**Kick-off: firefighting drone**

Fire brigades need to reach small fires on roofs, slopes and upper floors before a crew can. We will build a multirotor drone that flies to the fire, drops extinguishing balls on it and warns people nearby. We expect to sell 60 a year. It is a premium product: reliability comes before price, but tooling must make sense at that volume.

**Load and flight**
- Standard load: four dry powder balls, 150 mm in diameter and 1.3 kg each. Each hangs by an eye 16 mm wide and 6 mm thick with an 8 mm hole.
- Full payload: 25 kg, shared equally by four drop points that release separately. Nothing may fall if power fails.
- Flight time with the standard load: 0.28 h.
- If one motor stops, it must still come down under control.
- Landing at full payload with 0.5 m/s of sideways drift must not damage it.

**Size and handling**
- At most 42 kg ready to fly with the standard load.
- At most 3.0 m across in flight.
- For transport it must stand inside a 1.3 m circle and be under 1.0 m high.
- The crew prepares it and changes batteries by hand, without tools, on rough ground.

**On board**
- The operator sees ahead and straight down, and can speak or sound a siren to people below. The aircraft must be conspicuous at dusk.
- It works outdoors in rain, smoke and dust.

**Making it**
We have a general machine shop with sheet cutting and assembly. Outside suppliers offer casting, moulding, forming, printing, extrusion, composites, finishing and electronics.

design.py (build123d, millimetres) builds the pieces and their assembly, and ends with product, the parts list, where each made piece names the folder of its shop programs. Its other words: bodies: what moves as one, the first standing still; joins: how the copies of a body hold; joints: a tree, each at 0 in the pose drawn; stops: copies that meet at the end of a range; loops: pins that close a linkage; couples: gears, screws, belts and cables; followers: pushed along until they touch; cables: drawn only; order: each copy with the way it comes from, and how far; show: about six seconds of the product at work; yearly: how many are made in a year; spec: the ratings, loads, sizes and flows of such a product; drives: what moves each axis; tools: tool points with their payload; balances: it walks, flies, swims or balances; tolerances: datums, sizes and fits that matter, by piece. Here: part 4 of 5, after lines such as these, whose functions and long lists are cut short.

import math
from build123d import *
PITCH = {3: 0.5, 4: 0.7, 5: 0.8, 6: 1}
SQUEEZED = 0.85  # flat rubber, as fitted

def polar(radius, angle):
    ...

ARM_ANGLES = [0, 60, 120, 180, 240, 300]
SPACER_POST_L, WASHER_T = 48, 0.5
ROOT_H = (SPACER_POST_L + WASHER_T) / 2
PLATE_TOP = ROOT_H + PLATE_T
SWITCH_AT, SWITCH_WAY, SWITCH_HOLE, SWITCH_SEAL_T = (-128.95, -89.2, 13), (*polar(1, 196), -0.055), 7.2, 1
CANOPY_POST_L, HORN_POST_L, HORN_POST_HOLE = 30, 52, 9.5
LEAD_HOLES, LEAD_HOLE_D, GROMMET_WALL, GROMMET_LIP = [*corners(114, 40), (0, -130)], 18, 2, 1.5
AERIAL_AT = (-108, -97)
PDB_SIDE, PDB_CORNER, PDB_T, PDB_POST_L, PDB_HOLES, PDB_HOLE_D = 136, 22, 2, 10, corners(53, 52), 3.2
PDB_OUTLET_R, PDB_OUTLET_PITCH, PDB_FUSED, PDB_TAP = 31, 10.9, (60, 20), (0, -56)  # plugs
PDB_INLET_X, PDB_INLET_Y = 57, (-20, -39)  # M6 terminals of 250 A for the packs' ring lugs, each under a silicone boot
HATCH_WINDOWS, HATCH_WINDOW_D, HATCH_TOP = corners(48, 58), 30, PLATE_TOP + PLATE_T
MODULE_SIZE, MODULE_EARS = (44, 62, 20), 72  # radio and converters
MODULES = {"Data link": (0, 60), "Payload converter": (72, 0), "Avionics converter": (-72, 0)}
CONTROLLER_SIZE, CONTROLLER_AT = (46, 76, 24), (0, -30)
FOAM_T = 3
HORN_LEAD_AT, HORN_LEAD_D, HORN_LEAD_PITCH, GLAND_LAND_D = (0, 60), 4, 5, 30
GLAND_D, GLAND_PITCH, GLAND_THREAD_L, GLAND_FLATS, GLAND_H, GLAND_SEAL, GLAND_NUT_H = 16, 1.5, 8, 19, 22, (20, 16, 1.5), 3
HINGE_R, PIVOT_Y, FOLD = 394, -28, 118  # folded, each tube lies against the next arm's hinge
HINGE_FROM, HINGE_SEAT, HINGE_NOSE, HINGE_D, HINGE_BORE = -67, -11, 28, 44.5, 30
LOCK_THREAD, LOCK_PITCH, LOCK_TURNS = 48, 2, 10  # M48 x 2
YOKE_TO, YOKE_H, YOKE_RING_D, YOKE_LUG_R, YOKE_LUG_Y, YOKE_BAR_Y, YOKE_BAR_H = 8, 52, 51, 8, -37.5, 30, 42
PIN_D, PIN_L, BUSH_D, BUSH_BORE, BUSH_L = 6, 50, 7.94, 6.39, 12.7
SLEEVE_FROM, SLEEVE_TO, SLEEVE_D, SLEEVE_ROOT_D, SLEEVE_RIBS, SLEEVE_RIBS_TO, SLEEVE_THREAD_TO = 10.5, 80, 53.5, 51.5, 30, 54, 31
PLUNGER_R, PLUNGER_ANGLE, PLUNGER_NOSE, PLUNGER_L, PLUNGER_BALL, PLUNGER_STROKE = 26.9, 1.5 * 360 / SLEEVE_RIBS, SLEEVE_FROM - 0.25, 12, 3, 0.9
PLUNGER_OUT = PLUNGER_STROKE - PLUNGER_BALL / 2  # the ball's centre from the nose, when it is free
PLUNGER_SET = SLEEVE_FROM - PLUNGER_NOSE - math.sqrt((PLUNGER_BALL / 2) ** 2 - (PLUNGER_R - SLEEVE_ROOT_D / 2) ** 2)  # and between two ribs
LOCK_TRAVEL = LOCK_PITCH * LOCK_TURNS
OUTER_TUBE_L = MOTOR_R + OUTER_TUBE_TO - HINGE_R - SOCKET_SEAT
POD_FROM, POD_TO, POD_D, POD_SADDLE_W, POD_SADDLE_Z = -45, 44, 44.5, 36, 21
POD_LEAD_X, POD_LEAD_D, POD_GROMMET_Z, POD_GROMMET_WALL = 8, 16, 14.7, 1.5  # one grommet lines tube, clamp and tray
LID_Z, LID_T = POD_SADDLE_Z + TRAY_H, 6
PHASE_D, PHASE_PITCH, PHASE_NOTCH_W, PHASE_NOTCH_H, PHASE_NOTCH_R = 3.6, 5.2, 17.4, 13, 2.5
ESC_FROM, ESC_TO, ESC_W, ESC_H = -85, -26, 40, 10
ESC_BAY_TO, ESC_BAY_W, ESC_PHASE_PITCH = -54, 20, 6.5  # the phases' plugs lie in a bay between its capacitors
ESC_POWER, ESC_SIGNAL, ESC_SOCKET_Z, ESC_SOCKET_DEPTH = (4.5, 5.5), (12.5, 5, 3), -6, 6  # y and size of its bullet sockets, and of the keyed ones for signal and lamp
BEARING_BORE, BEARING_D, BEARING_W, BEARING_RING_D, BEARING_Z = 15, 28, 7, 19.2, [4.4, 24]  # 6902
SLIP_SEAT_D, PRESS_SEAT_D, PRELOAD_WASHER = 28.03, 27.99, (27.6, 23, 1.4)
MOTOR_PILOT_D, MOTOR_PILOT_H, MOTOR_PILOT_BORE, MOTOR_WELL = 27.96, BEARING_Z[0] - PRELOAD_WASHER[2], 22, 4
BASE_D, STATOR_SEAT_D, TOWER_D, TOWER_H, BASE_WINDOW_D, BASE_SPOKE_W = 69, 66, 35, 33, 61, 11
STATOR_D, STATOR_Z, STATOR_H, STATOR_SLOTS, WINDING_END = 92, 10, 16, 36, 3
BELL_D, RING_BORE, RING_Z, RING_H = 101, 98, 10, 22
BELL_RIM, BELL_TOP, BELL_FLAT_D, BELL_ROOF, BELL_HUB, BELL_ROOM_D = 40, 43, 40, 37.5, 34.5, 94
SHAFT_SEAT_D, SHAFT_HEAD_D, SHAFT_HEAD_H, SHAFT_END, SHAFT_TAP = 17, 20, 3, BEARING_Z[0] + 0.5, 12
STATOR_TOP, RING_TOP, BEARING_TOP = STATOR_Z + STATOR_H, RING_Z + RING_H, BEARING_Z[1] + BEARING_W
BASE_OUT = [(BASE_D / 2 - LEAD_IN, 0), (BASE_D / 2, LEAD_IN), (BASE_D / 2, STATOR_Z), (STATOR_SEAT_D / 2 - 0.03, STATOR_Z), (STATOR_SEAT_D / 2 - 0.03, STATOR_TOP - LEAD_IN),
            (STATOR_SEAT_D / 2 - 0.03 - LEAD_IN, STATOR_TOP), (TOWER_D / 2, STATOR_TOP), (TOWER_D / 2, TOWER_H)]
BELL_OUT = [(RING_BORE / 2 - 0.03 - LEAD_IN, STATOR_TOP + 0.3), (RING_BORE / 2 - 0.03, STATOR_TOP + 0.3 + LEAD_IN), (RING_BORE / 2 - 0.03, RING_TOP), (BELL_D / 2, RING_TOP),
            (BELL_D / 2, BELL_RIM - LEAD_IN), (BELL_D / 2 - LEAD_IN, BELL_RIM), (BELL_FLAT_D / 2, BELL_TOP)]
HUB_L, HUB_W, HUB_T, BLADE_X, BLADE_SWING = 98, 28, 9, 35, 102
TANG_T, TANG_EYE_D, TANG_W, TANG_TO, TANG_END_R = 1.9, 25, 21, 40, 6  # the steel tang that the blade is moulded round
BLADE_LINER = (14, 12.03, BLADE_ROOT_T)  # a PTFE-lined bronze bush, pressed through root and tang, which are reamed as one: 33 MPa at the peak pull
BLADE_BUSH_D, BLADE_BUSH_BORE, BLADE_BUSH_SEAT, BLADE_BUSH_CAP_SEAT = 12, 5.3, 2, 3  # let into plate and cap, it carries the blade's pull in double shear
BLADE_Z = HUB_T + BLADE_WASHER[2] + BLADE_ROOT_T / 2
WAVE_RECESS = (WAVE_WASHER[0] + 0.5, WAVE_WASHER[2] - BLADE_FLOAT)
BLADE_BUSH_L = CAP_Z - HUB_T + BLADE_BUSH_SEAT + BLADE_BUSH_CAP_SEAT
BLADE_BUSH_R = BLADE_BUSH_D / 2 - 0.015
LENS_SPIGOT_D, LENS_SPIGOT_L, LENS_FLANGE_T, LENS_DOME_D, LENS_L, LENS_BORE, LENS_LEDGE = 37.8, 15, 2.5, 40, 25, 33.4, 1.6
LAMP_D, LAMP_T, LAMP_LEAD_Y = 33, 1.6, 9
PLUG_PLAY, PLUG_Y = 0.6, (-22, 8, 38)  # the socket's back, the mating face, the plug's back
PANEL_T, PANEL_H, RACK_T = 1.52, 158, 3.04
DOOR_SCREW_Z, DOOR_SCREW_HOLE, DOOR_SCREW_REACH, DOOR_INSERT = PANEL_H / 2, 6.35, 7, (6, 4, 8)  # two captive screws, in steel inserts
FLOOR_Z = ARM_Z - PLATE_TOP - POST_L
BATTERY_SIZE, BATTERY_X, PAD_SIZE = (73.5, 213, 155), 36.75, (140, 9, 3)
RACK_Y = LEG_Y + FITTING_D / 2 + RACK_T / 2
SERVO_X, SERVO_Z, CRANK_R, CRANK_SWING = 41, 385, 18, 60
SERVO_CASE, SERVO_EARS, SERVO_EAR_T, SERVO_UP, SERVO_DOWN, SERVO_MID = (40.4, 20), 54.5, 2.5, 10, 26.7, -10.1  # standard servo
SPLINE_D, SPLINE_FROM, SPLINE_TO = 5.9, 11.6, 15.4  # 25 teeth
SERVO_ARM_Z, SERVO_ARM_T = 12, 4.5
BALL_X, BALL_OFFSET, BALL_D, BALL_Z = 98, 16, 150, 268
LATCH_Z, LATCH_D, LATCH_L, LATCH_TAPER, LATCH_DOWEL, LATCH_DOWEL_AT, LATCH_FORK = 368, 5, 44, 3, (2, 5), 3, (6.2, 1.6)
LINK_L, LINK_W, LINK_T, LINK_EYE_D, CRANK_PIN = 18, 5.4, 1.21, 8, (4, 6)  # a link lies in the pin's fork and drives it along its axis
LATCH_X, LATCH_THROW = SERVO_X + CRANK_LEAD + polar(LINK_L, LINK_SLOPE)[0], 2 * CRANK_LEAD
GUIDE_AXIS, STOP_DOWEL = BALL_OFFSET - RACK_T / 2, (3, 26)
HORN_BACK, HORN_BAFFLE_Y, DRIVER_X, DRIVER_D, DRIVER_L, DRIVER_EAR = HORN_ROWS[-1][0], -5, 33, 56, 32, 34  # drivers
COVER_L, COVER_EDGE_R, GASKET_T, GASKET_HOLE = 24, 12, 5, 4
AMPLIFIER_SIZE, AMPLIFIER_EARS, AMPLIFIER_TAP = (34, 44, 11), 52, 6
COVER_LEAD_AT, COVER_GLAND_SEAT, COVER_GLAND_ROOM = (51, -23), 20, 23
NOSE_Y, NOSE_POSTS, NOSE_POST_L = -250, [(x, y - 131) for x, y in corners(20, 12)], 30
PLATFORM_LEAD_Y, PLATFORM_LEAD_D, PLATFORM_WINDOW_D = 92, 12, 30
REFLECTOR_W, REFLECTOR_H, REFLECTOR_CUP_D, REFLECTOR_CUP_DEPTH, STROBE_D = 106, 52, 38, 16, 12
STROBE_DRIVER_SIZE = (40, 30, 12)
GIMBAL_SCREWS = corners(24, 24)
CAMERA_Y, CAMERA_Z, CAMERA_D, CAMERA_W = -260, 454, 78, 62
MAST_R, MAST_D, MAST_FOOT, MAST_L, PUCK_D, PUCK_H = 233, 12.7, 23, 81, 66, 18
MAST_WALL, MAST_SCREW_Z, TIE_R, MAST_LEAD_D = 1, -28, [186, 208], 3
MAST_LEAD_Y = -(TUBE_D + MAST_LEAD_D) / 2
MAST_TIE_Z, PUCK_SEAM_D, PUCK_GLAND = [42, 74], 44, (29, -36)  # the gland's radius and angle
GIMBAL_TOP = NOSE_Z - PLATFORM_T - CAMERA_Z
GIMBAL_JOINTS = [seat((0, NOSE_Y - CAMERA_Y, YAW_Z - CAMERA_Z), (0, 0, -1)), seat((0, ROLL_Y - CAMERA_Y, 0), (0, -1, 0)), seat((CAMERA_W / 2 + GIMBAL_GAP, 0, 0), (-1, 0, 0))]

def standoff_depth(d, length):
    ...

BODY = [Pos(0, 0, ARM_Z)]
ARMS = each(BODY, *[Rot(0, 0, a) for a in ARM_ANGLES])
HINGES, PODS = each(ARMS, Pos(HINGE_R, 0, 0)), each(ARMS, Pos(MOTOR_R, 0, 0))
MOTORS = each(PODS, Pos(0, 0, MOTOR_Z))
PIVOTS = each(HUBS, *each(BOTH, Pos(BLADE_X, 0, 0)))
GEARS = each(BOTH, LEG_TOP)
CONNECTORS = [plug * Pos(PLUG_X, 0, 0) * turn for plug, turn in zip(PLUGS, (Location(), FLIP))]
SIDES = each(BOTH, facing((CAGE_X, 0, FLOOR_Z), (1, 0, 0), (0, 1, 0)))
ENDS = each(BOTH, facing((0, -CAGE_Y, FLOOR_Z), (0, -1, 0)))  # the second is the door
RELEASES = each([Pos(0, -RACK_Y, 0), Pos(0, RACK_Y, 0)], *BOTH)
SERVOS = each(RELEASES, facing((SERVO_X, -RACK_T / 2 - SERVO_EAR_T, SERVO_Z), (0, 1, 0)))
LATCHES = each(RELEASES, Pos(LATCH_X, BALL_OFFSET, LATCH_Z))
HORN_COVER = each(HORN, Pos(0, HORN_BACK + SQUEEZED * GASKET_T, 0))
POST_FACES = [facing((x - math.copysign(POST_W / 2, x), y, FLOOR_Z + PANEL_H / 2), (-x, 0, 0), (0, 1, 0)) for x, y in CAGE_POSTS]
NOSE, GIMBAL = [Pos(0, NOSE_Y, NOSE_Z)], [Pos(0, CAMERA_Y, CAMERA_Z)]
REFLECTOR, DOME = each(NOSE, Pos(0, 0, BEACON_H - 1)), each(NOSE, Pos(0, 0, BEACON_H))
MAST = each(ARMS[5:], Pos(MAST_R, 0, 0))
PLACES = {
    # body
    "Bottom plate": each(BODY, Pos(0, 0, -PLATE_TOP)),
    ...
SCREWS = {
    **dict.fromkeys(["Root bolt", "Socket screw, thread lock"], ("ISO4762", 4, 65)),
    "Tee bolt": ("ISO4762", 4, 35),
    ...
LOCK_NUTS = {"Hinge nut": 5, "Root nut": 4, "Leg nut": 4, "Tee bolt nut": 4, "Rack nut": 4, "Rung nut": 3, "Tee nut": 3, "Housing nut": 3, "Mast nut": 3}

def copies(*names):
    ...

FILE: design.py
def share(k, of, *names):
    """The k-th of several equal shares of these pieces' copies: those of one arm, side or release."""
    return [copy for name in names for copy in copies(name)[k * len(PLACES[name]) // of:(k + 1) * len(PLACES[name]) // of]]


def point(frame, *at):
    return [round(v, 3) for v in (frame * Pos(*at)).position]


def way(frame, *along):
    return [round(v, 5) for v in (frame * Pos(*along)).position - frame.position]


def made(folder, material, finish, **more):
    return {"folder": folder, "material": material, "finish": finish, **more}


def bought(name, material, finish, grams, *threads, **more):
    return {"bought": name, "material": material, "finish": finish, "grams": grams, **({"threads": list(threads)} if threads else {}), **more}


def thread(male, d, start, end, pitch=None):
    return {"male": male, "d": d, "pitch": pitch or PITCH[d], "from": list(start), "to": list(end)}


def post(d, length, grams, stud=0):
    depth = standoff_depth(d, length)
    foot = thread(True, d, (0, 0, 0), (0, 0, -stud)) if stud else thread(False, d, (0, 0, 0), (0, 0, depth))
    return bought(f"aluminium hexagon standoff M{d} x {length}, {'male-female' if stud else 'female-female'}", "aluminium", BLACK, grams,
                  foot, thread(False, d, (0, 0, length), (0, 0, length - depth)))


def shoulder(length, grams):
    return bought(f"shoulder screw 6 x {length}, M5, ISO 7379, stainless", "stainless steel 304", "stainless steel", grams, thread(True, 5, (0, 0, -2.4), (0, 0, -9.5)))


ALU, NYLON = "aluminium 6061-T6", "PA12"
BLACK, SILVER, DARK, RED = "#1b1b1d anodised", "aluminium", "#1c1c1e plastic", "#f0261a"
SERVO = "digital standard servo with potentiometer, metal gears, 6.8 V, 2 N m"
PLUNGER = "spring plunger M5 x 12 with slot, ball 3, stroke 0.9, 6 to 12 N, stainless"
CAMERA = "4K zoom camera on a three-axis gimbal, brushless motors with magnetic encoders, 12 V 15 W"
MOTOR = "frameless outrunner motor 92 x 16, 36 slots, 42 poles, 105 rpm/V, 52 V 3500 W, sensorless"
LOCK_THREADS = [thread(male, LOCK_THREAD, (x0, 0, 0), (x1, 0, 0), LOCK_PITCH) for male, x0, x1 in ((True, YOKE_TO, HINGE_NOSE), (False, SLEEVE_FROM, SLEEVE_THREAD_TO))]

PIECES = {
    **{name: made(name.lower().replace(" ", "_").replace("-", "_"), material, finish) for names, material, finish in [
        (["Bottom plate", "Top plate", "Board hatch", "Cage floor", "Side panel", "End panel", "Battery door", "Rack plate", "Nose platform", "Plug disc"], ALU, BLACK),
        (["Inner tube", "Hinge yoke", "Leg socket", "Cage post", "Horn bracket", "Mast"], ALU, BLACK),
        (["Arm socket", "Leg", "Skid"], "aluminium 7075-T6", BLACK),
        (["Root clamp", "Pod clamp", "Controller tray", "Controller lid", "Motor base", "Motor bell", "Bearing spacer", "Hub plate", "Hub cap", "Leg block", "Release guide"], ALU, SILVER),
        (["Horn cover"], ALU, RED + " paint"),
        (["Upper rung", "Lower rung", "Skid tee", "Plug housing", "Hold-down pad", "Post pad", "Beacon base", "Mast clamp"], NYLON, DARK),
        (["Horn", "Horn plug"], NYLON, RED + " paint"),
        (["Beacon reflector"], NYLON, "#d4d6da paint"),
        (["Body shell"], "ASA", DARK),
        (["Canopy"], "ASA", RED + " plastic"),
        (["Lens", "Beacon dome"], "PC", "clear"),
        (["Arm collar", "Phase comb", "Skid cap", "Horn gasket"], "rubber EPDM", "black rubber"),
        (["Battery pad", "Plinth seal"], "foam", "black rubber"),
        (["Rotor ring"], "mild steel S235", "#1b1b1d paint"),
        (["Motor shaft", "Blade bush", "Pressure sleeve", "Release pin"], "stainless steel 303", "stainless steel"),
        (["Friction washer"], "phenolic laminate", "#5a3a22 plastic"),
        (["Release link"], "stainless steel 304", "stainless steel"),
        (["Blade tang"], "stainless spring steel 301", "stainless steel"),
        (["Distribution board"], "FR4", "green plastic"),
        (["Lamp board"], "FR4", "white plastic"),
    ] for name in names},
    "Hinge body": made("hinge_body", ALU, BLACK, threads=LOCK_THREADS[:1]),
    "Lock sleeve": made("lock_sleeve", ALU, BLACK, threads=LOCK_THREADS[1:]),
    "Propeller blade CCW": made("blade_ccw", "PA6-GF30", "#2c2c2f plastic"),
    "Propeller blade CW": made("blade_cw", "PA6-GF30", "#2c2c2f plastic"),
    **{name: {"bought": f"{kind} {'' if kind == 'TAPPING' else 'M'}{d}x{length}", "finish": "stainless steel"} for name, (kind, d, length) in SCREWS.items()},
    **{name: {"bought": f"ISO10511 M{d}", "finish": "stainless steel"} for name, d in LOCK_NUTS.items()},
    "Aerial nut": {"bought": "ISO4035 M6"},
    "Bearing outer ring": {"bought": "BEARING 6902"},
    "Bearing inner ring": {"bought": "BEARING 6902"},
    "Wave washer": bought("nested wave spring washer 16 x 21, three turns of 0.25, free height 2.5, 100 N at 1.5", "stainless spring steel 301", "stainless steel", 0.9),
    "Blade liner": bought("PTFE-lined bronze plain bush 12 x 14 x 8, ISO 3547, 140 MPa", "bronze, PTFE-lined", "bronze", 2.6),
    "Preload washer": bought("wave spring washer for bearing 6001, 27.6 x 23 x 0.3, free height 2.4, 40 N at 1.4", "spring steel", "blackened steel", 0.43),
    "Pod grommet": bought("sleeve grommet for a 16 hole, 8.8 long, bore 13", "rubber EPDM", "black rubber", 1),
    "Grommet": bought("open grommet for an 18 hole in 3 sheet, bore 14", "rubber EPDM", "black rubber", 0.6),
    "Nose grommet": bought("open grommet for a 12 hole in 4.8 sheet, bore 8", "rubber EPDM", "black rubber", 0.5),
    "Cable gland": bought("cable gland M16 x 1.5, IP68, with a sealing insert for two 4 mm leads", "pa66", DARK, 6,
                          thread(True, GLAND_D, (0, 0, 0), (0, 0, -GLAND_THREAD_L), GLAND_PITCH)),
    "Gland seal": bought("sealing washer 16 x 20 x 1.5", "rubber EPDM", "black rubber", 0.2),
    "Gland nut": bought("gland lock nut M16 x 1.5, 19 across flats", "brass", "nickel", 2.8, thread(False, GLAND_D, (0, 0, 0), (0, 0, GLAND_NUT_H), GLAND_PITCH)),
    "Thermal pad": bought("soft self-adhesive thermal gap pad 31 x 3, 6 W/mK", "silicone", "grey rubber", 6.8),
    "Cushion": bought("soft foam tape 12 x 130, adhesive on both faces, 5 thick, 25 N at 3.5", "foam", "black rubber", 0.8),
    **{name: {"bought": f"ISO2338 {d}x{length}", "finish": "stainless steel"} for name, (d, length) in (("Release dowel", LATCH_DOWEL), ("Stop dowel", STOP_DOWEL))},
    "Crank screw, thread lock": bought("shoulder screw 4 x 6, M3, stainless", "stainless steel 304", "stainless steel", 1.7, thread(True, 3, (0, 0, -1.5), (0, 0, -7))),
    "Lock plunger, thread lock": bought(PLUNGER, "stainless steel 303", "stainless steel", 1.1, thread(True, 5, (0, 0, -0.8), (0, 0, -PLUNGER_L))),
    "Plunger ball": bought(PLUNGER, "stainless steel 420", "stainless steel", 0.1),
    "Disc springs": bought("twelve disc springs DIN 2093 A12.5, nested in threes, free height 9.6, 1800 N at 8.8", "spring steel", "zinc steel", 6.1),
    "Socket grommet": bought("open grommet for a 22 hole in 6 plate, bore 18", "rubber EPDM", "black rubber", 1.4),
    "Socket rivet": bought("blind rivet 3.2 x 8, countersunk 90 deg, stainless, grip 3 to 5", "stainless steel 304", "stainless steel", 0.7, set=True),
    "Arming switch": bought("sealed push switch, M7 x 0.75, 5 V 0.5 A", "brass", DARK, 4, thread(True, 7, (0, 0, 0), (0, 0, -8), 0.75)),
    "Switch seal": bought("sealing washer 7 x 10.8 x 1", "rubber EPDM", "black rubber", 0.1),
    "Switch nut": bought("panel nut M7 x 0.75, 10 across flats", "brass", "nickel", 0.8, thread(False, 7, (0, 0, 0), (0, 0, 2), 0.75)),
    "Plug washer": bought("penny washer 3.2 x 12 x 1", "stainless steel 304", "stainless steel", 0.8),
    **dict.fromkeys(["Spacer washer", "Housing washer"], {"bought": "ISO7089 M3", "finish": "stainless steel"}),
    "Plate spacer": post(3, SPACER_POST_L, 3.2),
    "Canopy post, nylon patch": post(3, CANOPY_POST_L, 2.1, 6),
    "Horn post": post(4, HORN_POST_L, 5.4),
    "Board post": post(3, PDB_POST_L, 0.6),
    "Nose post": post(4, NOSE_POST_L, 2.8),
    "Hinge pin": shoulder(PIN_L, 14.8),
    **dict.fromkeys(["Hinge rivet", "Rung rivet"], bought("blind rivet 3.2 x 8, dome, aluminium, grip 3.5 to 5", "aluminium AlMg3.5", SILVER, 0.4, set=True)),
    "Retaining ring": bought("plain snap ring for a 42.5 shaft, flat wire 1.1 x 1", "stainless spring steel 301", "stainless steel", 1.1, flexible=True),
    "Hinge bush": bought("fibre-filled polymer plain bush 1/4 x 5/16 x 1/2 inch, 80 MPa", "pa66, fibre-filled", "dark grey plastic", 0.4),
    "Thrust washer": bought("large or penny washer ISO7093 M6, 18 x 1.6, zinc steel", "mild steel", "zinc steel", 2.8),
    "Blade washer": bought("glass-filled PTFE thrust washer 12.2 x 27 x 1", "PTFE", "white plastic", 1),
    "Door screw": bought("spring-loaded captive panel screw M4 with knurled knob, press-in for a 1/4 inch hole", "stainless steel 303", "stainless steel", 7,
                         thread(True, 4, (0, 0, -RACK_T), (0, 0, -RACK_T - DOOR_SCREW_REACH))),
    "Door insert, thread lock": bought("self-locking thread insert M4 in M6 x 8, stainless", "stainless steel 303", "stainless steel", 0.9,
                                       thread(True, 6, (0, 0, DOOR_INSERT[2]), (0, 0, 0)), thread(False, 4, (0, 0, DOOR_INSERT[2]), (0, 0, 0))),
    "Cable tie": bought("cable tie 2.5 x 200, nylon, 80 N", "pa66", "white plastic", 0.5, flexible=True),
    "Mast tie": bought("cable tie 2.5 x 100, nylon, 80 N", "pa66", "white plastic", 0.3, flexible=True),
    "Outer tube": bought("roll-wrapped 3K carbon fibre tube 38.1 x 1.5, cut and drilled", "carbon fibre", "#333336 plastic", 133),
    "Stator": bought(MOTOR, "electrical steel and copper", "copper", 440),
    "Magnet ring": bought(MOTOR, "neodymium", "nickel", 85),
    "Speed controller": bought("potted field-oriented speed controller for 14S, withstands 100 V, 80 A, with bullet sockets for supply and phases, and 12 V lamp outlet", "epoxy", DARK, 85),
    "Battery": bought("lithium polymer pack 14S 51.8 V 15 Ah with protection board, thermistor and CAN current gauge, in a hard case with a handle",
                      "lithium polymer", "#26262a plastic", 4825),
    **dict.fromkeys(["Battery socket", "Battery plug"], bought("anti-spark battery connector pair, keyed, two poles and four signal pins, 100 V 150 A, 300 A for seconds", "PA6", DARK, 25)),
    "Flight controller": bought("flight controller 5 V 3 W, three IMUs, two barometers", "aluminium", "dark grey paint", 95),
    "Controller foam": bought("self-adhesive damping foam pad 42 x 72 x 3", "foam", "black rubber", 2),
    "Data link": bought("data link 2.4 GHz with video in and audio out, 12 V 8 W, external aerial", "aluminium", "dark grey paint", 90),
    "Payload converter": bought("DC converter 36 to 100 V to 24 V 5 A, 12 V 8 A with one switched outlet, and 6.8 V 10 A", "aluminium", SILVER, 120),
    "Avionics converter": bought("DC converter 36 to 100 V to twice 5 V 3 A and 12 V 2 A", "aluminium", SILVER, 90),
    "Aerial": bought("rod antenna 2.4 GHz on a bulkhead stud", "TPE", DARK, 28, thread(True, 6, (0, 0, 0), (0, 0, 8))),
    "Satellite receiver": bought("GNSS receiver with compass, 5 V 1 W", "ASA", "white plastic", 48),
    "Servo case": bought(SERVO, "pa6, glass-filled", DARK, 58.8),
    "Servo output": bought(SERVO, "brass", "brass", 1.2, thread(False, 3, (0, 0, SPLINE_TO), (0, 0, SPLINE_TO - 6))),
    "Servo arm": bought("servo arm, 25 teeth, tapped M3 at 18", "aluminium", "#d01818 paint", 3, thread(False, 3, (CRANK_R, 0, SERVO_ARM_Z + SERVO_ARM_T), (CRANK_R, 0, SERVO_ARM_Z))),
    "Extinguishing ball": bought("dry powder extinguishing ball 150 mm, 1.3 kg, with hanging eye", "polystyrene foam and powder", "#ff5a0a plastic", 1300),
    "Horn driver": bought("neodymium compression driver 8 ohm 50 W", "steel", "black paint", 310),
    "Amplifier": bought("class D amplifier module 24 V, 2 x 50 W, line input with mute, turned down from 60 C by a thermistor in its base", "aluminium", SILVER, 60),
    "Strobe driver": bought("LED strobe driver 12 V, 24 W in flashes of 10 % duty, eight outlets", "epoxy", DARK, 22),
    "Strobe LED": bought("power LED 3 W on a 12 mm aluminium board", "aluminium", "white plastic", 1),
    "Gimbal base": bought(CAMERA, "aluminium", BLACK, 110, *[thread(False, 3, (x, y + NOSE_Y - CAMERA_Y, GIMBAL_TOP), (x, y + NOSE_Y - CAMERA_Y, GIMBAL_TOP - 6)) for x, y in GIMBAL_SCREWS]),
    "Gimbal arm": bought(CAMERA, "aluminium", BLACK, 55),
    "Gimbal yoke": bought(CAMERA, "aluminium", BLACK, 55),
    "Camera head": bought(CAMERA, "aluminium", BLACK, 230),
    "Camera lens": bought(CAMERA, "glass", "#10141c plastic", 5),
    "Gimbal stator": bought(CAMERA, "electrical steel and copper", "copper", 16),
    "Gimbal rotor": bought(CAMERA, "neodymium", "nickel", 12),
}

SIX, FOUR = range(6), range(4)
POD_PIECES = ["Hinge bush", "Arm socket", "Retaining ring", "Outer tube", "Pod clamp", "Pinch screw, thread lock", "Locating screw, thread lock", "Lens", "Lamp board",
              "Lens screw, nylon patch", "Controller tray", "Tray screw, thread lock", "Controller lid", "Lid screw, thread lock", "Speed controller", "Motor base",
              "Controller screw, thread lock", "Phase comb", "Motor screw, thread lock", "Stator", "Bearing outer ring", "Preload washer", "Pod grommet", "Socket grommet", "Socket rivet"]
ROTOR_PIECES = ["Bearing inner ring", "Bearing spacer", "Motor bell", "Rotor ring", "Magnet ring", "Motor shaft", "Thrust washer", "Thrust screw, thread lock", "Hub plate", "Hub screw, thread lock", "Hub cap",
                "Blade bush", "Wave washer", "Blade bolt, thread lock"]
BLADES = [f"Propeller blade {'CW' if k % 2 else 'CCW'}-{k // 2 * 2 + n}" for k in SIX for n in (1, 2)]
BLADE_JOINTS = [f"blade {k + 1}{side}" for k in SIX for side in "ab"]
GIMBAL_LINKS = [("camera yaw", "Gimbal arm-1", [-150, 150]), ("camera roll", "Gimbal yoke-1", [-45, 45]), ("camera pitch", "Camera head-1", [-90, 25])]

BODIES = {
    "frame": ["Bottom plate-1"],
    **{f"arm {k + 1}": share(k, 6, *POD_PIECES) for k in SIX},
    **{f"sleeve {k + 1}": share(k, 6, "Lock sleeve") for k in SIX},
    **{f"detent {k + 1}": share(k, 6, "Plunger ball") for k in SIX},
    **{f"rotor {k + 1}": share(k, 6, *ROTOR_PIECES) + share(k, 12, "Blade washer") + share(k + 6, 12, "Blade washer") for k in SIX},
    **{name: [BLADES[n], *share(n, 12, "Blade tang", "Blade liner")] for n, name in enumerate(BLADE_JOINTS)},
    "camera yaw": ["Gimbal arm-1", "Gimbal rotor-1", "Gimbal stator-2"],
    "camera roll": ["Gimbal yoke-1", "Gimbal rotor-2", "Gimbal stator-3"],
    "camera pitch": ["Camera head-1", "Gimbal rotor-3", "Camera lens-1"],
    **{f"crank {k + 1}": share(k, 4, "Servo output", "Servo arm", "Arm screw, thread lock", "Crank screw, thread lock") for k in FOUR},
    **{f"link {k + 1}": share(k, 4, "Release link") for k in FOUR},
    **{f"pin {k + 1}": share(k, 4, "Release pin", "Release dowel") for k in FOUR},
    **{f"ball {k + 1}": share(k, 4, "Extinguishing ball") for k in FOUR},
}


def joined(name, to, how):
    """Each copy of a piece is joined to the copy of another that it stands on."""
    count = max(len(PLACES[name]), len(PLACES[to]))
    return [[copies(name)[n * len(PLACES[name]) // count], copies(to)[n * len(PLACES[to]) // count], how] for n in range(count)]


JOINS = [join for row in [
    ("Arm collar", "Inner tube", "press"), ("Hinge body", "Inner tube", "glue"), ("Hinge yoke", "Hinge body", "glue"), ("Arm socket", "Outer tube", "glue"),
    ("Hinge bush", "Arm socket", "press"), ("Retaining ring", "Arm socket", "snap"), ("Socket grommet", "Arm socket", "snap"),
    ("Pod clamp", "Outer tube", "clamp"), ("Lamp board", "Lens", "glue"), ("Pod grommet", "Controller tray", "snap"),
    ("Stator", "Motor base", "glue"), ("Bearing inner ring", "Motor shaft", "press"), ("Motor shaft", "Motor bell", "press"),
    ("Rotor ring", "Motor bell", "glue"), ("Magnet ring", "Rotor ring", "glue"), ("Blade liner", "Blade tang", "press"),
    ("Upper rung", "Leg", "clamp"), ("Lower rung", "Leg", "clamp"), ("Skid tee", "Leg", "clamp"), ("Skid tee", "Skid", "clamp"), ("Skid cap", "Skid", "press"),
    ("Grommet", "Bottom plate", "snap"), ("Nose grommet", "Nose platform", "snap"),
    ("Battery socket", "Plug housing", "glue"), ("Door screw", "Battery door", "press"),
    ("Release dowel", "Release pin", "press"), ("Stop dowel", "Release guide", "press"),
    ("Controller foam", "Board hatch", "glue"), ("Flight controller", "Controller foam", "glue"), ("Thermal pad", "Horn cover", "glue"),
    ("Beacon reflector", "Beacon base", "glue"), ("Strobe driver", "Beacon base", "glue"), ("Strobe LED", "Beacon reflector", "glue"),
    ("Mast", "Mast clamp", "glue"), ("Satellite receiver", "Mast", "glue"),
] for join in joined(*row)] + [
    ["Battery pad-1", "End panel-1", "glue"], ["Battery pad-2", "Battery door-1", "glue"],
    *[[cushion, to, "glue"] for sides in (copies("Post pad", "Hold-down pad"), copies("Cage post") + 2 * ["Bottom plate-1"]) for cushion, to in zip(copies("Cushion"), sides)],
    ["Plug housing-1", "Leg-2", "clamp"], ["Plug housing-2", "Leg-3", "clamp"], ["Mast clamp-1", "Inner tube-6", "clamp"],
    *[[lower, yoke, "glue"] for lower, yoke in zip(share(0, 2, "Friction washer"), copies("Hinge yoke"))],
    *[[bearing, base, how] for n, how in enumerate(("glue", "press")) for bearing, base in zip(copies("Bearing outer ring")[n::2], copies("Motor base"))],
    *[[copy, tang, "overmould"] for copy, tang in zip(BLADES, copies("Blade tang"))],
    *[[liner, copy, "press"] for liner, copy in zip(copies("Blade liner"), BLADES)],
    *[[tie, "Inner tube-6", "tie"] for tie in copies("Cable tie")],
    *[[tie, "Mast-1", "tie"] for tie in copies("Mast tie")],
]

BLADE_STOW, FOLD_ASIDE, UNLOCKED = 85, 85, 360 * LOCK_TURNS


def stowed(k):
    """The sleeve undone, and both blades turned in along the arm."""
    return {f"lock {k % 6 + 1}.turn": UNLOCKED, f"blade {k % 6 + 1}a": BLADE_STOW, f"blade {k % 6 + 1}b": -BLADE_STOW}


# An arm folds to its end once its neighbour has been swung aside. Its sleeve holds it open, and its friction washers hold it folded
JOINTS = [
    *[{"name": f"fold {k + 1}", "type": "hinge", "on": "frame", "moves": f"arm {k + 1}", "at": point(HINGES[k], 0, PIVOT_Y, 0), "axis": [0, 0, -1], "range": [0, FOLD],
       "after": {**stowed(k), **stowed(k - 1), f"fold {(k - 1) % 6 + 1}": FOLD_ASIDE}, "holds_by": [f"Lock sleeve-{k + 1}", f"Hinge body-{k + 1}"]} for k in SIX],
    *[{"name": f"lock {k + 1}", "type": "turn-slide", "on": f"arm {k + 1}", "moves": f"sleeve {k + 1}", "at": point(HINGES[k], 0, 0, 0), "axis": way(ARMS[k], 1, 0, 0),
       "range": {"slide": [0, LOCK_TRAVEL], "turn": [0, UNLOCKED]}} for k in SIX],
    *[{"name": f"detent {k + 1}", "type": "slide", "on": "frame", "moves": f"detent {k + 1}", "at": point(PLACES["Plunger ball"][k], 0, 0, 0), "axis": way(ARMS[k], 1, 0, 0),
       "range": [round(PLUNGER_OUT - PLUNGER_SET - stroke, 2) for stroke in (PLUNGER_STROKE, 0)]} for k in SIX],
    *[{"name": f"rotor {k + 1}", "type": "hinge", "on": f"arm {k + 1}", "moves": f"rotor {k + 1}", "at": point(MOTORS[k], 0, 0, BEARING_TOP), "axis": [0, 0, -1 if k % 2 else 1]} for k in SIX],
    *[{"name": name, "type": "hinge", "on": f"rotor {n // 2 + 1}", "moves": name, "at": point(PIVOTS[n], 0, 0, BLADE_Z), "axis": [0, 0, 1], "range": [-BLADE_SWING, BLADE_SWING],
       "holds_by": [f"Blade washer-{n + 13}", BLADES[n]]} for n, name in enumerate(BLADE_JOINTS)],
    *[{"name": name, "type": "hinge", "on": on, "moves": name, "at": point(GIMBAL[0] * joint, 0, 0, 0), "axis": way(joint, 0, 0, 1), "range": swing}
      for (name, _, swing), on, joint in zip(GIMBAL_LINKS, ["frame", "camera yaw", "camera roll"], GIMBAL_JOINTS)],
    *[{"name": f"release {k + 1}", "type": "hinge", "on": "frame", "moves": f"crank {k + 1}", "at": point(SERVOS[k], 0, 0, SPLINE_FROM), "axis": way(SERVOS[k], 0, 0, 1),
       "range": [0, CRANK_SWING]} for k in FOUR],
    *[{"name": f"link {k + 1}", "type": "hinge", "on": f"crank {k + 1}", "moves": f"link {k + 1}", "at": point(PLACES["Release link"][k], -LINK_L, 0, LINK_T / 2), "axis": way(SERVOS[k], 0, 0, -1),
       "range": [0, CRANK_SWING]} for k in FOUR],
    *[{"name": f"pin {k + 1}", "type": "slide", "on": "frame", "moves": f"pin {k + 1}", "at": point(LATCHES[k], 25, 0, 0), "axis": way(LATCHES[k], -1, 0, 0),
       "range": [0, LATCH_THROW]} for k in FOUR],
    # a ball that is let go falls freely
    *[{"name": f"drop {k + 1}", "type": "slide", "on": "frame", "moves": f"ball {k + 1}", "at": point(RELEASES[k], BALL_X, BALL_OFFSET, LATCH_Z), "axis": [0, 0, -1],
       "range": [0, BALL_Z - BALL_D / 2], "after": {f"release {k + 1}": CRANK_SWING, f"pin {k + 1}": LATCH_THROW}, "comes_out": True,
       "holds_by": [f"Release pin-{k + 1}", f"Extinguishing ball-{k + 1}"]} for k in FOUR],
]
STOPS = [
    *[{"joint": f"fold {k + 1}", "at": 0, "between": [f"Arm socket-{k + 1}", f"Hinge body-{k + 1}"]} for k in SIX],
    *[{"joint": f"fold {k + 1}", "at": FOLD, "between": [f"Outer tube-{k + 1}", f"Hinge body-{(k - 1) % 6 + 1}"]} for k in SIX],
    *[{"joint": f"lock {k + 1}.slide", "at": at, "between": [f"Lock sleeve-{k + 1}", f"{piece}-{k + 1}"]} for k in SIX for at, piece in ((0, "Arm socket"), (LOCK_TRAVEL, "Retaining ring"))],
    *[{"joint": name, "at": at, "between": [BLADES[n], f"Hub cap-{n // 2 + 1}"]} for n, name in enumerate(BLADE_JOINTS) for at in (-BLADE_SWING, BLADE_SWING)],
]
# Each sleeve is a union nut: it turns and slides on the folding half, and its thread runs on the fixed half.
COUPLES = [{"follows": f"lock {k + 1}.slide", "drive": f"lock {k + 1}.turn", "ratio": LOCK_PITCH / 360, "between": [f"Lock sleeve-{k + 1}", f"Hinge body-{k + 1}"]} for k in SIX]
FOLLOWERS = [{"joint": f"detent {k + 1}", "between": [f"Plunger ball-{k + 1}", f"Lock sleeve-{k + 1}"], "toward": 1} for k in SIX]
LOOPS = [{"between": [f"link {k + 1}", f"pin {k + 1}"], "at": point(LATCHES[k], 0, 0, 0), "axis": way(SERVOS[k], 0, 0, 1)} for k in FOUR]
DRIVES = [
    *[{"joint": f"rotor {k + 1}", "by": [f"Stator-{k + 1}", f"Magnet ring-{k + 1}"], "rated": 4, "peak": 8, "speed": 25200} for k in SIX],
    *[{"joint": name, "by": [f"Gimbal stator-{n + 1}", f"Gimbal rotor-{n + 1}"], "rated": 0.12, "peak": 0.25, "speed": 90} for n, (name, _, _) in enumerate(GIMBAL_LINKS)],
    *[{"joint": f"release {k + 1}", "by": [f"Servo case-{k + 1}", f"Servo output-{k + 1}"], "rated": 0.65, "peak": 2, "speed": 375} for k in FOUR],
]


# ---- Order of assembly
def put(names, along=(0, 0, 1), travel=30, frame=Location(), **more):
    return {"put": [names] if isinstance(names, str) else names, "from": way(frame, *along), "travel": travel, **more}


def drive_in(*names):
    """Screws, nuts and washers go in along their own axes; those that lie alike go in together."""
    steps = {}
    for copy in names:
        name, n = copy.rsplit("-", 1)
        steps.setdefault((name, *way(PLACES[name][int(n) - 1], 0, 0, 1)), []).append(copy)
    return [put(batch, along, (SCREWS[name][2] if name in SCREWS else REACH.get(name, 6)) + 2) for (name, *along), batch in steps.items()]


def group(name, first, *steps):
    return {"group": name, "steps": [{"put": [first] if isinstance(first, str) else first}, *steps]}


REACH = {"Hinge pin": PIN_L + 10, "Hinge nut": 8, "Cable gland": GLAND_THREAD_L, "Hinge rivet": 9, "Socket rivet": 9, "Rung rivet": 9, "Crank screw, thread lock": 14, "Door insert, thread lock": 8, "Door screw": 12}
X, Y, Z = Vector(1, 0, 0), Vector(0, 1, 0), Vector(0, 0, 1)


def arm_groups(k):
    def its(*names):
        return share(k, 6, *names)

    n, arm, blades = k + 1, ARMS[k], BLADE_JOINTS[2 * k:2 * k + 2]
    lower, upper = zip(its("Bearing outer ring"), its("Bearing inner ring"))
    return [
        group(f"inner arm {n}", its("Hinge body"), put(its("Hinge yoke"), -X, 80, arm), *drive_in(*its("Yoke screw, thread lock")), put(share(k, 12, "Friction washer"), -Y, 20, arm),
              put(its("Inner tube"), -X, 60, arm), *drive_in(*its("Hinge rivet")),
              *([put("Mast clamp-1", -X, 150, arm), *drive_in("Mast screw-1", "Mast nut-1")] if k == 5 else []), put(its("Arm collar"), -X, 80, arm)),
        group(f"bell {n}", its("Motor bell"), put(its("Motor shaft"), Z, 45), put(its("Rotor ring"), -Z, 10), put(its("Magnet ring"), -Z, 20)),
        # a tube backs the upper inner ring while the shaft is pressed in; the lower bearing is then pressed on by its inner ring
        group(f"motor {n}", its("Motor base"), put(list(upper), -Z, 35), put(its("Stator"), Z, 28), put(f"@bell {n}", Z, 35), put(its("Bearing spacer"), -Z, 28), put(list(lower), -Z, 14),
              put(its("Thrust washer"), -Z, 6), *drive_in(*its("Thrust screw, thread lock")), put(its("Preload washer"), -Z, 6), put(its("Controller lid"), -Z, 20),
              *drive_in(*its("Motor screw, thread lock")), put(its("Phase comb"), -Z, 15), put(its("Speed controller"), -Z, 18),
              *drive_in(*its("Controller screw, thread lock"))),  # the phases are then plugged in, with the lid upside down on the bench
        # each blade is moulded round its tang, and the liner is then pressed in
        *[group(name, tang, put(blade, Z, 10), put(liner, Z, 10)) for name, blade, tang, liner in zip(blades, BLADES[2 * k:], its("Blade tang"), its("Blade liner"))],
        group(f"propeller {n}", its("Hub plate"), put(its("Blade bush"), Z, 6), put(share(k, 12, "Blade washer"), Z, 18), *[put(f"@{name}", Z, 18) for name in blades],  # balanced on the bench
              put(share(k + 6, 12, "Blade washer"), Z, 8), put(its("Wave washer"), Z, 8), put(its("Hub cap"), Z, 12), *drive_in(*its("Blade bolt, thread lock"))),
        group(f"light {n}", its("Lens"), put(its("Lamp board"), -X, 20, arm)),
        group(f"outer arm {n}", its("Arm socket"), put(its("Hinge bush"), Z, 16), put(its("Socket grommet"), X, 56, arm), put(its("Outer tube"), X, 56, arm), *drive_in(*its("Socket rivet")),
              put(its("Lock sleeve"), X, OUTER_TUBE_L + 30, arm), put(its("Retaining ring"), X, OUTER_TUBE_L, arm), put(its("Pod clamp"), X, 75, arm),
              *drive_in(*its("Locating screw, thread lock", "Pinch screw, thread lock")), put(its("Controller tray")), *drive_in(*its("Tray screw, thread lock")), put(its("Pod grommet"), Z, 25),
              put(f"@motor {n}", Z, 15), *drive_in(*its("Lid screw, thread lock")), put(f"@light {n}", X, 20, arm), *drive_in(*its("Lens screw, nylon patch"))),
    ]


def gear_groups(k):
    gear = GEARS[k]
    return [
        group(f"gear {k + 1}", share(k, 2, "Leg"), put(share(k, 2, "Upper rung"), Z, 160, gear), put(share(k, 2, "Plug housing"), Z, 120, gear),
              put(share(k, 2, "Battery socket", "Battery plug"), Y, 50, CONNECTORS[k]), put(share(k, 2, "Lower rung"), -Z, 150, gear), put(share(k, 2, "Skid tee"), -Z, 30, gear),
              put(share(k, 2, "Skid"), Y, 340, gear), *[put(cap, s * Y, 52, gear) for cap, s in zip(share(k, 2, "Skid cap"), (-1, 1))],
              *drive_in(*share(k, 4, "Rung screw", "Rung nut"), *share(k + 2, 4, "Rung screw", "Rung nut"),
                        *share(k, 2, "Rung rivet", "Tee screw", "Tee nut", "Tee bolt", "Tee bolt nut", "Housing washer", "Housing screw", "Housing nut"))),
        put(f"@gear {k + 1}", -Z, 40, gear),
        *drive_in(*share(k, 2, "Leg bolt", "Leg nut")),
    ]


def release_steps(k):
    def its(*names):
        return share(k, 4, *names)

    unit = RELEASES[k]
    return [put(its("Servo case", "Servo output"), -Y, 22, unit), *drive_in(*its("Servo screw, thread lock")), put(f"@guide {k + 1}", Y, 10, unit), *drive_in(*its("Guide screw, thread lock")),
            put(its("Servo arm"), Y, 8, unit), *drive_in(*its("Arm screw, thread lock"))]


# The harness is drawn through the tubes and grommets as each group goes on, and has no steps of its own
ORDER = [
    *[step for k in SIX for step in arm_groups(k)],
    group("hatch", "Board hatch-1", put(copies("Horn post"), Z, 10), *drive_in(*copies("Horn post screw, thread lock")), put(copies(*MODULES, "Controller foam")),
          put("Flight controller-1"), *drive_in(*copies("Module screw, thread lock"))),
    group("canopy", "Canopy-1", put("Gland seal-1", Z, 5), *drive_in("Cable gland-1", "Gland nut-1")),
    group("horn cover", "Horn cover-1", put("Gland seal-2", Y, 8), *drive_in("Cable gland-2"), put("Amplifier-1", -Y, 15), *drive_in(*copies("Amplifier screw, thread lock")),
          put(copies("Thermal pad"), -Y, 5)),
    group("horn", "Horn-1", put(copies("Horn plug"), -Y, 115), put(copies("Plug disc"), -Y, 25), put(copies("Horn driver"), Y, 35),
          *drive_in(*copies("Plug washer", "Plug screw", "Driver screw")),
          put("Horn gasket-1", Y, 10), put("@horn cover", Y, 10), *drive_in(*copies("Cover screw"))),
    group("beacon", "Beacon base-1", put("Strobe driver-1"), put("Beacon reflector-1"), *[put(led, Z, 20, place) for led, place in zip(copies("Strobe LED"), PLACES["Strobe LED"])],
          put("Beacon dome-1", Z, 55), *drive_in(*copies("Dome screw"))),
    group("nose", "Nose platform-1", put("Nose grommet-1", Z, 8),
          put(copies("Gimbal base", "Gimbal arm", "Gimbal yoke", "Camera head", "Camera lens", "Gimbal stator", "Gimbal rotor"), -Z),
          *drive_in(*copies("Gimbal screw, thread lock")), put("@beacon"), *drive_in(*copies("Beacon screw"))),
    *[group(f"guide {k + 1}", share(k, 4, "Release guide"), put(share(k, 4, "Stop dowel"), X, 28, RELEASES[k])) for k in FOUR],
    *[group(f"latch {k + 1}", share(k, 4, "Release pin"), put(share(k, 4, "Release link"), -X, 8, RELEASES[k]), put(share(k, 4, "Release dowel"), Y, 7, RELEASES[k])) for k in FOUR],
    *[group(f"rack {k + 1}", f"Rack plate-{k + 1}", *release_steps(2 * k), *release_steps(2 * k + 1)) for k in range(2)],
    *[group(f"end {k + 1}", end, put(f"Battery pad-{k + 1}", -Z, 5, ENDS[k])) for k, end in enumerate(copies("End panel", "Battery door"))],
    {"put": ["Body shell-1"]},
    put("Bottom plate-1", Z, 70),
    put(copies("Grommet"), -Z, 10),
    put("Switch seal-1", SWITCH_WAY, 5),
    put("Arming switch-1", SWITCH_WAY, 20),
    put("Switch nut-1", Z, 16, PLACES["Switch nut"][0]),
    put(copies("Spacer washer"), Z, 65),
    put(copies("Plate spacer", "Board post"), Z, 65),
    *drive_in(*copies("Shell screw, nylon patch", "Spacer screw, nylon patch", "Board post screw, thread lock")),
    put(copies("Cushion")[4:], -Z, 10),
    put(copies("Hold-down pad"), -Z, 10),
    put(copies("Cage post", "Nose post", "Aerial"), -Z, 12),
    *drive_in(*copies("Post screw, thread lock", "Aerial nut"), *share(0, 2, "Nose screw, thread lock")),
    put(share(0, 2, "Root clamp"), Z, 65),
    *[put(f"@inner arm {k + 1}", X, 75, ARMS[k]) for k in SIX],
    put(share(1, 2, "Root clamp"), Z, 40),
    put(copies("Leg block"), Z, 65),
    put("Top plate-1", Z, 18),
    *drive_in(*copies("Root peg, thread lock", "Root bolt", "Root nut")),
    put(copies("Canopy post, nylon patch"), Z, 10),
    put("Distribution board-1", Z, 60),
    *drive_in(*copies("Board screw, thread lock")),
    *[put(strip, Z, 5, face) for name in ("Cushion", "Post pad") for strip, face in zip(copies(name), POST_FACES)],
    *[put(f"Side panel-{k + 1}", Z, 10, SIDES[k]) for k in range(2)],
    put("@end 1", -Z, 160),
    put("Cage floor-1", -Z, 10),
    *drive_in(*copies("Floor screw, thread lock", "Panel screw, thread lock", "Door insert, thread lock")),
    *[put(share(k, 2, "Leg socket"), -Z, 15, GEARS[k]) for k in range(2)],
    *drive_in(*copies("Socket screw, thread lock")),
    *gear_groups(0),
    *gear_groups(1),
    put("@rack 1", -Z, 60),
    put("@rack 2", -Z, 60),
    *drive_in(*copies("Rack bolt", "Rack nut")),
    put("@nose", -Y, 60),
    *drive_in(*share(1, 2, "Nose screw, thread lock")),
    put("Mast-1", Z, 12),
    put("Satellite receiver-1", Z, 12),
    {"put": copies("Cable tie", "Mast tie"), "in_place": "tied"},
    *[put(f"@outer arm {k + 1}", X, 45, ARMS[k]) for k in SIX],
    *[put(washer, -Y, 20, arm) for washer, arm in zip(share(1, 2, "Friction washer"), ARMS)],

    put(copies("Pressure sleeve"), Z, 20),
    put(copies("Disc springs"), Z, 12),
    *drive_in(*copies("Hinge pin", "Hinge nut")),
    *[put(share(k, 6, "Lock plunger, thread lock", "Plunger ball"), -X, 16, ARMS[k]) for k in SIX],  # with the sleeves drawn tight
    put("@hatch", Z, 20),  # the arms' and the packs' leads are first plugged and bolted to the board
    *drive_in(*copies("Hatch screw, thread lock")),
    put("@canopy", Z, 75),
    *drive_in(*copies("Canopy screw, nylon patch")),
    put("Plinth seal-1", Z, 10),
    put("Horn bracket-1"),
    *drive_in(*copies("Bracket screw, nylon patch")),
    put("@horn"),
    *drive_in(*copies("Keel screw, nylon patch")),
    *[put(f"@propeller {k + 1}", Z, 10) for k in SIX],
    *drive_in(*copies("Hub screw, thread lock")),
    *[put(pack, Y, 230) for pack in copies("Battery")],
    put("@end 2", Y, 10),
    *drive_in(*copies("Door screw")),
    put(copies("Extinguishing ball"), -Z, 30),
    *[{"put": [f"@latch {k + 1}"], "path": [way(RELEASES[k], *move) for move in ((-40, 0, 0), (0, 45, 0), (220, 0, 0))]} for k in FOUR],
    *drive_in(*copies("Crank screw, thread lock")),
]


# ---- Harness. The pack, horn and mast leads run outside
def lead(d, finish, *corners, body=lambda at: "frame", bend=3.5):
    """A cable along a line of corners, each rounded to so many diameters."""
    line = [Vector(c) for c in corners]
    ways = [(b - a).normalized() for a, b in zip(line, line[1:])]
    stations = [(line[0], ways[0])]
    for corner, before, after in zip(line[1:], ways, ways[1:]):
        back = max(bend * d * math.tan(math.radians(before.get_angle(after)) / 2), 1)
        if (corner - before * back - stations[-1][0]).dot(before) > 1:
            stations.append((corner - before * back, before))
        stations.append((corner + after * back, after))
    if (line[-1] - stations[-1][0]).dot(ways[-1]) < 1:
        stations.pop()
    stations.append((line[-1], ways[-1]))
    return {"d": d, "finish": finish, "through": [[body(at), [round(v, 2) for v in at], [round(v, 3) for v in along]] for at, along in stations]}


def route(frame, *corners):
    return [point(frame, *c) for c in corners]


PLUS, MINUS, GREY = "red rubber", "black rubber", "dark grey plastic"
PDB_TOP, SOCKET_Z, CONTROLLER_Z = PDB_POST_L - ROOT_H + PDB_T, HATCH_TOP + MODULE_SIZE[2] / 2, HATCH_TOP + FOAM_T + CONTROLLER_SIZE[2] / 2
ESC_IN, ESC_Z = ESC_TO - ESC_SOCKET_DEPTH, LID_Z + ESC_SOCKET_Z
HUB = BODY[0]
SLACK_FROM, SLACK_PITCH, SLACK_TURNS, SLACK_R = 480, 80, 4, 12


def arm_leads(k):
    """Two 10 AWG leads and a signal pair run inside the tubes, in a braided sleeve through the hinge. They are threaded outward and plug into the controller,
    the heavy ones with 4 mm bullets, as the stator's three phases do at its other end; the lamp's pair starts there."""
    arm, pod, side = ARMS[k], PODS[k], 1 if math.cos(math.radians(ARM_ANGLES[k])) > 0 else -1
    split = HINGE_R + HINGE_NOSE

    def body(at):
        return f"arm {k + 1}" if math.hypot(at.X, at.Y) > split else "frame"

    def run(y, z, x, socket):  # four loose turns in the outer tube give 110 of slack for the fold
        coil = [(SLACK_FROM + SLACK_PITCH * n / 6, *polar(SLACK_R, math.degrees(math.atan2(z, y)) + 60 * n)) for n in range(6 * SLACK_TURNS + 1)]
        return route(arm, (125, y, z), (split + 20, y, z), *coil) + route(pod, (-60, y, z - 5), (x, y, z - 5), (x, y, ESC_Z), (-10, y, ESC_Z), (ESC_TO + 4, socket, ESC_Z), (ESC_IN, socket, ESC_Z))

    power = [lead(4.6, finish, *route(arm, *[(PDB_OUTLET_R + out, s * PDB_OUTLET_PITCH / 2, PDB_TOP + 5) for out in (14, 45)], (100, 2.4 * s, -2)),
                  *run(2.4 * s, -2, POD_LEAD_X + 3, s * ESC_POWER[0]), body=body)
             for finish, s in ((PLUS, -1), (MINUS, 1))]
    row = [-22, -12, -16, -26, -46, -42][k]
    window = (side * 48, 58 if k in (1, 2) else -58)
    signal = lead(2, GREY, *route(HUB, (side * 20, row, CONTROLLER_Z), (side * 36, row, CONTROLLER_Z), (window[0] - side * 4, window[1] + 3 * (k % 3 - 1), CONTROLLER_Z),
                                  (window[0] - side * 4, window[1] + 3 * (k % 3 - 1), 14)), *route(arm, (88, 0, 6)), *run(0, 2.5, POD_LEAD_X - 3, ESC_SIGNAL[0]), body=body)
    high, bend = LID_Z + PHASE_NOTCH_H - PHASE_D / 2, 3 * PHASE_D
    loop = [(ESC_FROM + 1 + bend + x, high - bend + z) for x, z in (polar(bend / math.cos(math.pi / 8), 45 * (n + 2.5)) for n in range(4))]
    phases = [lead(PHASE_D, MINUS, *route(pod, (5 - STATOR_D / 2, n * PHASE_PITCH, high), *[(x, n * PHASE_PITCH, z) for x, z in loop], (ESC_BAY_TO - 16, n * PHASE_PITCH, loop[-1][1]),
                                          *[(ESC_BAY_TO + x, n * ESC_PHASE_PITCH, ESC_Z) for x in (-6, ESC_SOCKET_DEPTH)]), body=body, bend=3) for n in (-1, 0, 1)]
    lamp = lead(1.5, GREY, *route(pod, (ESC_IN, -ESC_SIGNAL[0], ESC_Z), (-10, -ESC_SIGNAL[0], ESC_Z), (POD_LEAD_X + 5.5, 0, ESC_Z + 3), (POD_LEAD_X + 5.5, 0, LAMP_LEAD_Y),
                                  (POD_TO + LENS_LEDGE - LAMP_T, 0, LAMP_LEAD_Y)), body=body)
    return [*power, signal, *phases, lamp]


def pack_leads(k):
    """From the pack to the plug on the rear leg, and from there to a ring lug on the distribution board. The gauge's pair goes the same way, on to the flight controller."""
    s = 1 - 2 * k
    out = []
    for finish, pole, pad in ((PLUS, 1, PDB_INLET_Y[0]), (MINUS, -1, PDB_INLET_Y[1])):
        x, z, hole = s * (BATTERY_X + 7 * pole), FLOOR_Z + BATTERY_SIZE[2] - 4, -40 + 3.4 * pole
        front, rear = (point(CONNECTORS[k], 0, y, 7 * s * pole) for y in PLUG_Y[::2])
        out += [lead(6.5, finish, (x, BATTERY_SIZE[1] / 2, z), (x, 138, z), (rear[0], 138, rear[2]), rear),
                lead(6.5, MINUS, front, (front[0], 10, front[2]), (s * 114, hole, 510), *route(HUB, (s * 114, hole, 12), (s * PDB_INLET_X, pad, 12), (s * PDB_INLET_X, pad, PDB_TOP)))]
    x, z = s * BATTERY_X, FLOOR_Z + BATTERY_SIZE[2] - 4
    front, rear = (point(CONNECTORS[k], 0, y, 0) for y in PLUG_Y[::2])
    return [*out, lead(2, GREY, (x, BATTERY_SIZE[1] / 2, z), (x, 146, z), (rear[0], 146, rear[2]), rear),
            lead(2, GREY, front, (front[0] + s * 6, 6, front[2]), (s * 119, -40, 510), *route(HUB, (s * 119, -40, 20), (s * 58, -54, 20), (s * 58, -54, CONTROLLER_Z + 2),
                                                                                        (s * 40, -38, CONTROLLER_Z + 2), (s * 20, -38, CONTROLLER_Z + 2)))]


def servo_lead(k):
    servo, s = SERVOS[k], 1 - 2 * (k % 2)
    y = 37 + 6 * (k // 2)
    end = point(servo, SERVO_MID + SERVO_CASE[0] / 2, 0, 4 - SERVO_DOWN)
    low = 412 if abs(end[1]) > RACK_Y else end[2]  # over the rack plate to the cases that stand outside it
    return lead(2.6, GREY, *route(HUB, (s * 20, y - 75, CONTROLLER_Z + 2), (s * 42, y - 75, CONTROLLER_Z + 2), (s * 42, 20, 56),
                                  (s * 52, y + 18, 47), (s * 52, y + 18, 8), (s * 114, y, -8), (s * 114, y, -50)),
                (s * 97, y, 480), (s * 97, math.copysign(30, end[1]), 430), (s * 97, math.copysign(30, end[1]), low), (s * 97, end[1], low),
                *[(s * 97, end[1], end[2])] * (low > end[2]), end)


def down_front(window, hole, *start):
    """Through a window of the hatch and the lead hole behind the nose."""
    x, y = (middle + off for middle, off in zip(LEAD_HOLES[-1], hole))
    return route(HUB, *start, (*window, CONTROLLER_Z), (*window, 12), (x, -100, 3 - hole[1]), (x, y, -4 - hole[1]), (x, y, -46 - hole[1]))


def to_gimbal(x):
    return route(NOSE[0], (x, PLATFORM_LEAD_Y, 14), (x, PLATFORM_LEAD_Y, -23), (x, 32, -22.3))


def to_horn(side, *start):
    """Up through the canopy's gland, round behind the horn into the cover's, and along its floor to the amplifier."""
    (x, y), (across, up), off = HORN_LEAD_AT, COVER_LEAD_AT, side * HORN_LEAD_PITCH / 2
    outside = route(HUB, *start, (x + off, y, 58), (x + off, y, 119 - off)) + route(HORN_COVER[0], (across, 70 - off, up - 34), (across, 70 - off, up - off))
    return lead(HORN_LEAD_D, MINUS, *outside, *route(HORN_COVER[0], (across, 1, up - off), (30, 3, up + 4 - off), (AMPLIFIER_SIZE[0] / 2, 5, -9 - off)), bend=3)


# Rails
#   51.8 V (58.8 full), 150 A in hover with 25 kg (420 A for seconds): two packs in parallel, each through its anti-spark plug, to the distribution board;
#     each pole has a 250 A terminal, which bears its half of the peak, or the whole hover current if the other pack drops out; each pack's gauge reports its current
#     the plugs are the hard isolator, and each pack's protection board cuts a short circuit; the board's diodes clamp at 97 V, and all on this rail withstands 100 V
#     each converter has a 6.3 x 32 ceramic fuse on the board that breaks 10 kA at 125 V DC; the packs give 1.5 kA at most
#   51.8 V, 24 A (70 A peak) an arm: from its XT90 outlet on the board to the speed controller; three phases to the stator; 12 V, 0.1 A from the controller to the lamp board
#   24 V, 5 A: payload converter (fused on the board) to the horn's amplifier, and on to both drivers
#   12 V, 8 A: payload converter to the gimbal, which drives its own three motors and reads their encoders; its switched outlet to the strobe driver and its eight LEDs
#   6.8 V, 10 A: payload converter to the flight controller's servo rail, and from there to the four release servos
#   twice 5 V, 3 A and 12 V, 2 A: avionics converter (fused on the board) to flight controller, satellite receiver and data link
#   Signals: flight controller to each speed controller, servo, the receiver, the data link, the voltage tap, both packs' gauges and the strobe's outlet;
#     data link to the gimbal (video and commands) and to the amplifier (speech or siren from the ground station, and mute); the arming switch and the remote's motor stop cut all six drives
CABLES = [
    *[cable for k in SIX for cable in arm_leads(k)],
    *pack_leads(0),
    *pack_leads(1),
    *[servo_lead(k) for k in FOUR],
    # board to both converters, and its voltage tap to the flight controller
    *[lead(3.5, MINUS, *route(HUB, (s * PDB_FUSED[0], PDB_FUSED[1], PDB_TOP), (s * PDB_FUSED[0], PDB_FUSED[1], 14), (s * 56, 64, 16),
                              (s * 56, 64, SOCKET_Z + 2), (s * 108, 44, SOCKET_Z), (s * 108, 12, SOCKET_Z), (s * 91, 12, SOCKET_Z)))
      for s in (-1, 1)],
    lead(2, GREY, *route(HUB, (*PDB_TAP, PDB_TOP), (*PDB_TAP, 10), (-38, -52, 10), (-38, -52, CONTROLLER_Z), (-20, -50, CONTROLLER_Z))),
    # both converters to the flight controller; avionics converter and flight controller to the data link
    *[lead(3, GREY, *route(HUB, (s * 53, -10, SOCKET_Z), (s * 20, -9, CONTROLLER_Z - 2))) for s in (-1, 1)],
    lead(3, GREY, *route(HUB, (-53, 10, SOCKET_Z), (-34, 10, SOCKET_Z), (-34, 46, SOCKET_Z), (-19, 46, SOCKET_Z))),
    lead(3, GREY, *route(HUB, (20, -9, CONTROLLER_Z + 2), (33, -9, CONTROLLER_Z + 2), (33, 66, SOCKET_Z), (19, 66, SOCKET_Z))),
    # aerial and arming switch
    lead(2.5, MINUS, *route(HUB, (-19, 66, SOCKET_Z), (-44, 66, SOCKET_Z), (-44, 64, 19), (-78, 0, 19), (-80, -70, 10), (*AERIAL_AT, 4), (*AERIAL_AT, 8 - PLATE_TOP))),
    lead(2, GREY, *route(HUB, (-20, -34, CONTROLLER_Z), (-40, -34, CONTROLLER_Z), (-56, -60, 39), (-56, -60, 16), (-92, -82, 14.4)), point(PLACES["Arming switch"][0], 0, 0, -16)),
    # horn: 24 V from the payload converter, audio from the data link, and the drivers' pairs
    to_horn(1, (53, 10, SOCKET_Z), (40, 12, SOCKET_Z + 1), (30, 32, 56)),
    to_horn(-1, (-19, 76, SOCKET_Z), (-48, 76, SOCKET_Z), (-48, 56, 58)),
    *[lead(2, finish, *route(HORN_COVER[0], (s * (AMPLIFIER_SIZE[0] / 2 - 3), 5, z), (s * 23, 5, z + 5), (s * 23, DRIVER_L + HORN_BAFFLE_Y - HORN_BACK - SQUEEZED * GASKET_T, z + 5)))
      for s in (-1, 1) for finish, z in ((PLUS, 6), (MINUS, 10))],
    # strobe: 12 V from the payload converter, and the LEDs' pairs
    lead(3.5, MINUS, *down_front((46, -66), (3, -3), (53, -15, SOCKET_Z), (44, -17, SOCKET_Z)), *route(NOSE[0], (8, 94, 8), (0, 79, 7), (0, 26, 7), (0, 26, 25), (0, 15, 25))),
    *[lead(1.2, GREY, *route(REFLECTOR[0], (*polar(12, 45 * k), STROBE_DRIVER_SIZE[2]), (*polar(12, 45 * k), REFLECTOR_H / 2),
                             (*polar(REFLECTOR_W / 2 - REFLECTOR_CUP_DEPTH, 45 * k), REFLECTOR_H / 2)))
      for k in range(8)],
    # gimbal: 12 V from the payload converter, video and commands from the data link
    lead(3, MINUS, *down_front((53, -65), (-3, 3), (53, -3, SOCKET_Z), (39, -8, SOCKET_Z - 3), (39, -40, SOCKET_Z - 3)), *to_gimbal(2.2)),
    lead(4, MINUS, *down_front((-46, -66), (-3, -3), (-19, 55, SOCKET_Z), (-37, 55, SOCKET_Z + 2), (-37, 20, 62), (-37, -30, 60)), *to_gimbal(-1.7)),
    # satellite receiver
    lead(MAST_LEAD_D, MINUS, *down_front((39, -63), (3, 3), (20, -50, CONTROLLER_Z), (30, -50, CONTROLLER_Z)), *route(HUB, (36, -131, -47)),
         *route(ARMS[5], (168, -30, -40), (TIE_R[0] - 9, MAST_LEAD_Y, 0), (TIE_R[1] + 9, MAST_LEAD_Y, 0)),
         *route(MAST[0], (-8, -22, 22), *[(0, -(MAST_D + MAST_LEAD_D) / 2, z) for z in (MAST_TIE_Z[0] - 5.5, MAST_TIE_Z[1] + 11)],
                *[(*polar(*PUCK_GLAND), MAST_FOOT + MAST_L - drop) for drop in (18, 8)])),
]


def fit(d, z, size, x=0, **more):
    """A round face about z."""
    return {"at": [x + d / 2, 0, z], "size": size, **more}


TOLERANCES = {
    # the 6902 bearings' seats, and the fits that centre the rotor on the stator: the air gap of 0.5 keeps 0.35
    "Motor base": {"general": "ISO 2768-mK", "datums": [[*polar(BASE_D / 2 - 2, 45), 0], [SLIP_SEAT_D / 2, 0, BEARING_W]],
                   "features": [fit(SLIP_SEAT_D, BEARING_W, [-0.01, 0.011], ra=0.8), fit(PRESS_SEAT_D, BEARING_Z[1] + 3, [-0.011, 0.01], ra=0.8),
                                fit(2 * BASE_OUT[3][0], STATOR_Z + 8, [-0.025, 0.025], position=0.05), {"at": [13.2, 0, BEARING_TOP], "place": 0.05}]},
    "Motor shaft": {"general": "ISO 2768-mK", "datums": [[BEARING_BORE / 2, 0, BEARING_W]],
                    "features": [fit(BEARING_BORE, BEARING_W, [0, 0.012], ra=0.8), fit(SHAFT_SEAT_D + 0.04, BELL_ROOF, [-0.01, 0.006], ra=0.8),
                                 fit(SHAFT_HEAD_D - 0.04, BELL_TOP + 1, [-0.015, 0.015])]},
    "Motor bell": {"general": "ISO 2768-mK", "datums": [[SHAFT_SEAT_D / 2, 0, BELL_ROOF]],
                   "features": [fit(SHAFT_SEAT_D, BELL_ROOF, [-0.009, 0.009], ra=0.8), fit(2 * BELL_OUT[1][0], RING_TOP - 2, [-0.025, 0.025], position=0.04)]},
    "Rotor ring": {"general": "ISO 2768-mK", "datums": [[RING_BORE / 2, 0, STATOR_TOP]], "features": [fit(RING_BORE, STATOR_TOP, "H8")]},
    "Controller lid": {"general": "ISO 2768-mK", "datums": [[0, 24, LID_T]], "features": [fit(MOTOR_PILOT_D, LID_T + 1.5, [-0.025, 0.025])]},
    # the blades' bushes stand in plate and cap; their length and the seats' depths set the blades' float
    "Hub plate": {"general": "ISO 2768-mK", "datums": [[20, 0, 0], [SHAFT_HEAD_D / 2, 0, 4]],
                  "features": [fit(SHAFT_HEAD_D, 4, "H8"), *[fit(BLADE_BUSH_D, HUB_T - 1, "H8", x, position=0.03) for x in (-BLADE_X, BLADE_X)], {"at": [20, 0, HUB_T], "place": 0.03},
                               *[{"at": [x + 4.5, 0, HUB_T - BLADE_BUSH_SEAT], "place": 0.03} for x in (-BLADE_X, BLADE_X)]]},
    "Hub cap": {"general": "ISO 2768-mK", "datums": [[22, 0, 0], [BLADE_BUSH_D / 2 - BLADE_X, 0, 2]],
                "features": [*[fit(BLADE_BUSH_D, 2, "H8", x, position=0.03) for x in (-BLADE_X, BLADE_X)],
                             *[{"at": [x + r, 0, z], "place": 0.03} for x in (-BLADE_X, BLADE_X) for r, z in ((4.5, BLADE_BUSH_CAP_SEAT), (8.5, WAVE_RECESS[1]))]]},
    "Blade bush": {"general": "ISO 2768-fH", "datums": [[4, 0, 0]], "features": [fit(2 * BLADE_BUSH_R, 7, "h7", ra=0.4), {"at": [4, 0, BLADE_BUSH_L], "place": 0.03}]},
    "Blade tang": {"general": "ISO 2768-mK", "datums": [[10, 0, TANG_T / 2]], "features": [fit(BLADE_LINER[0], 0, "H7")]},
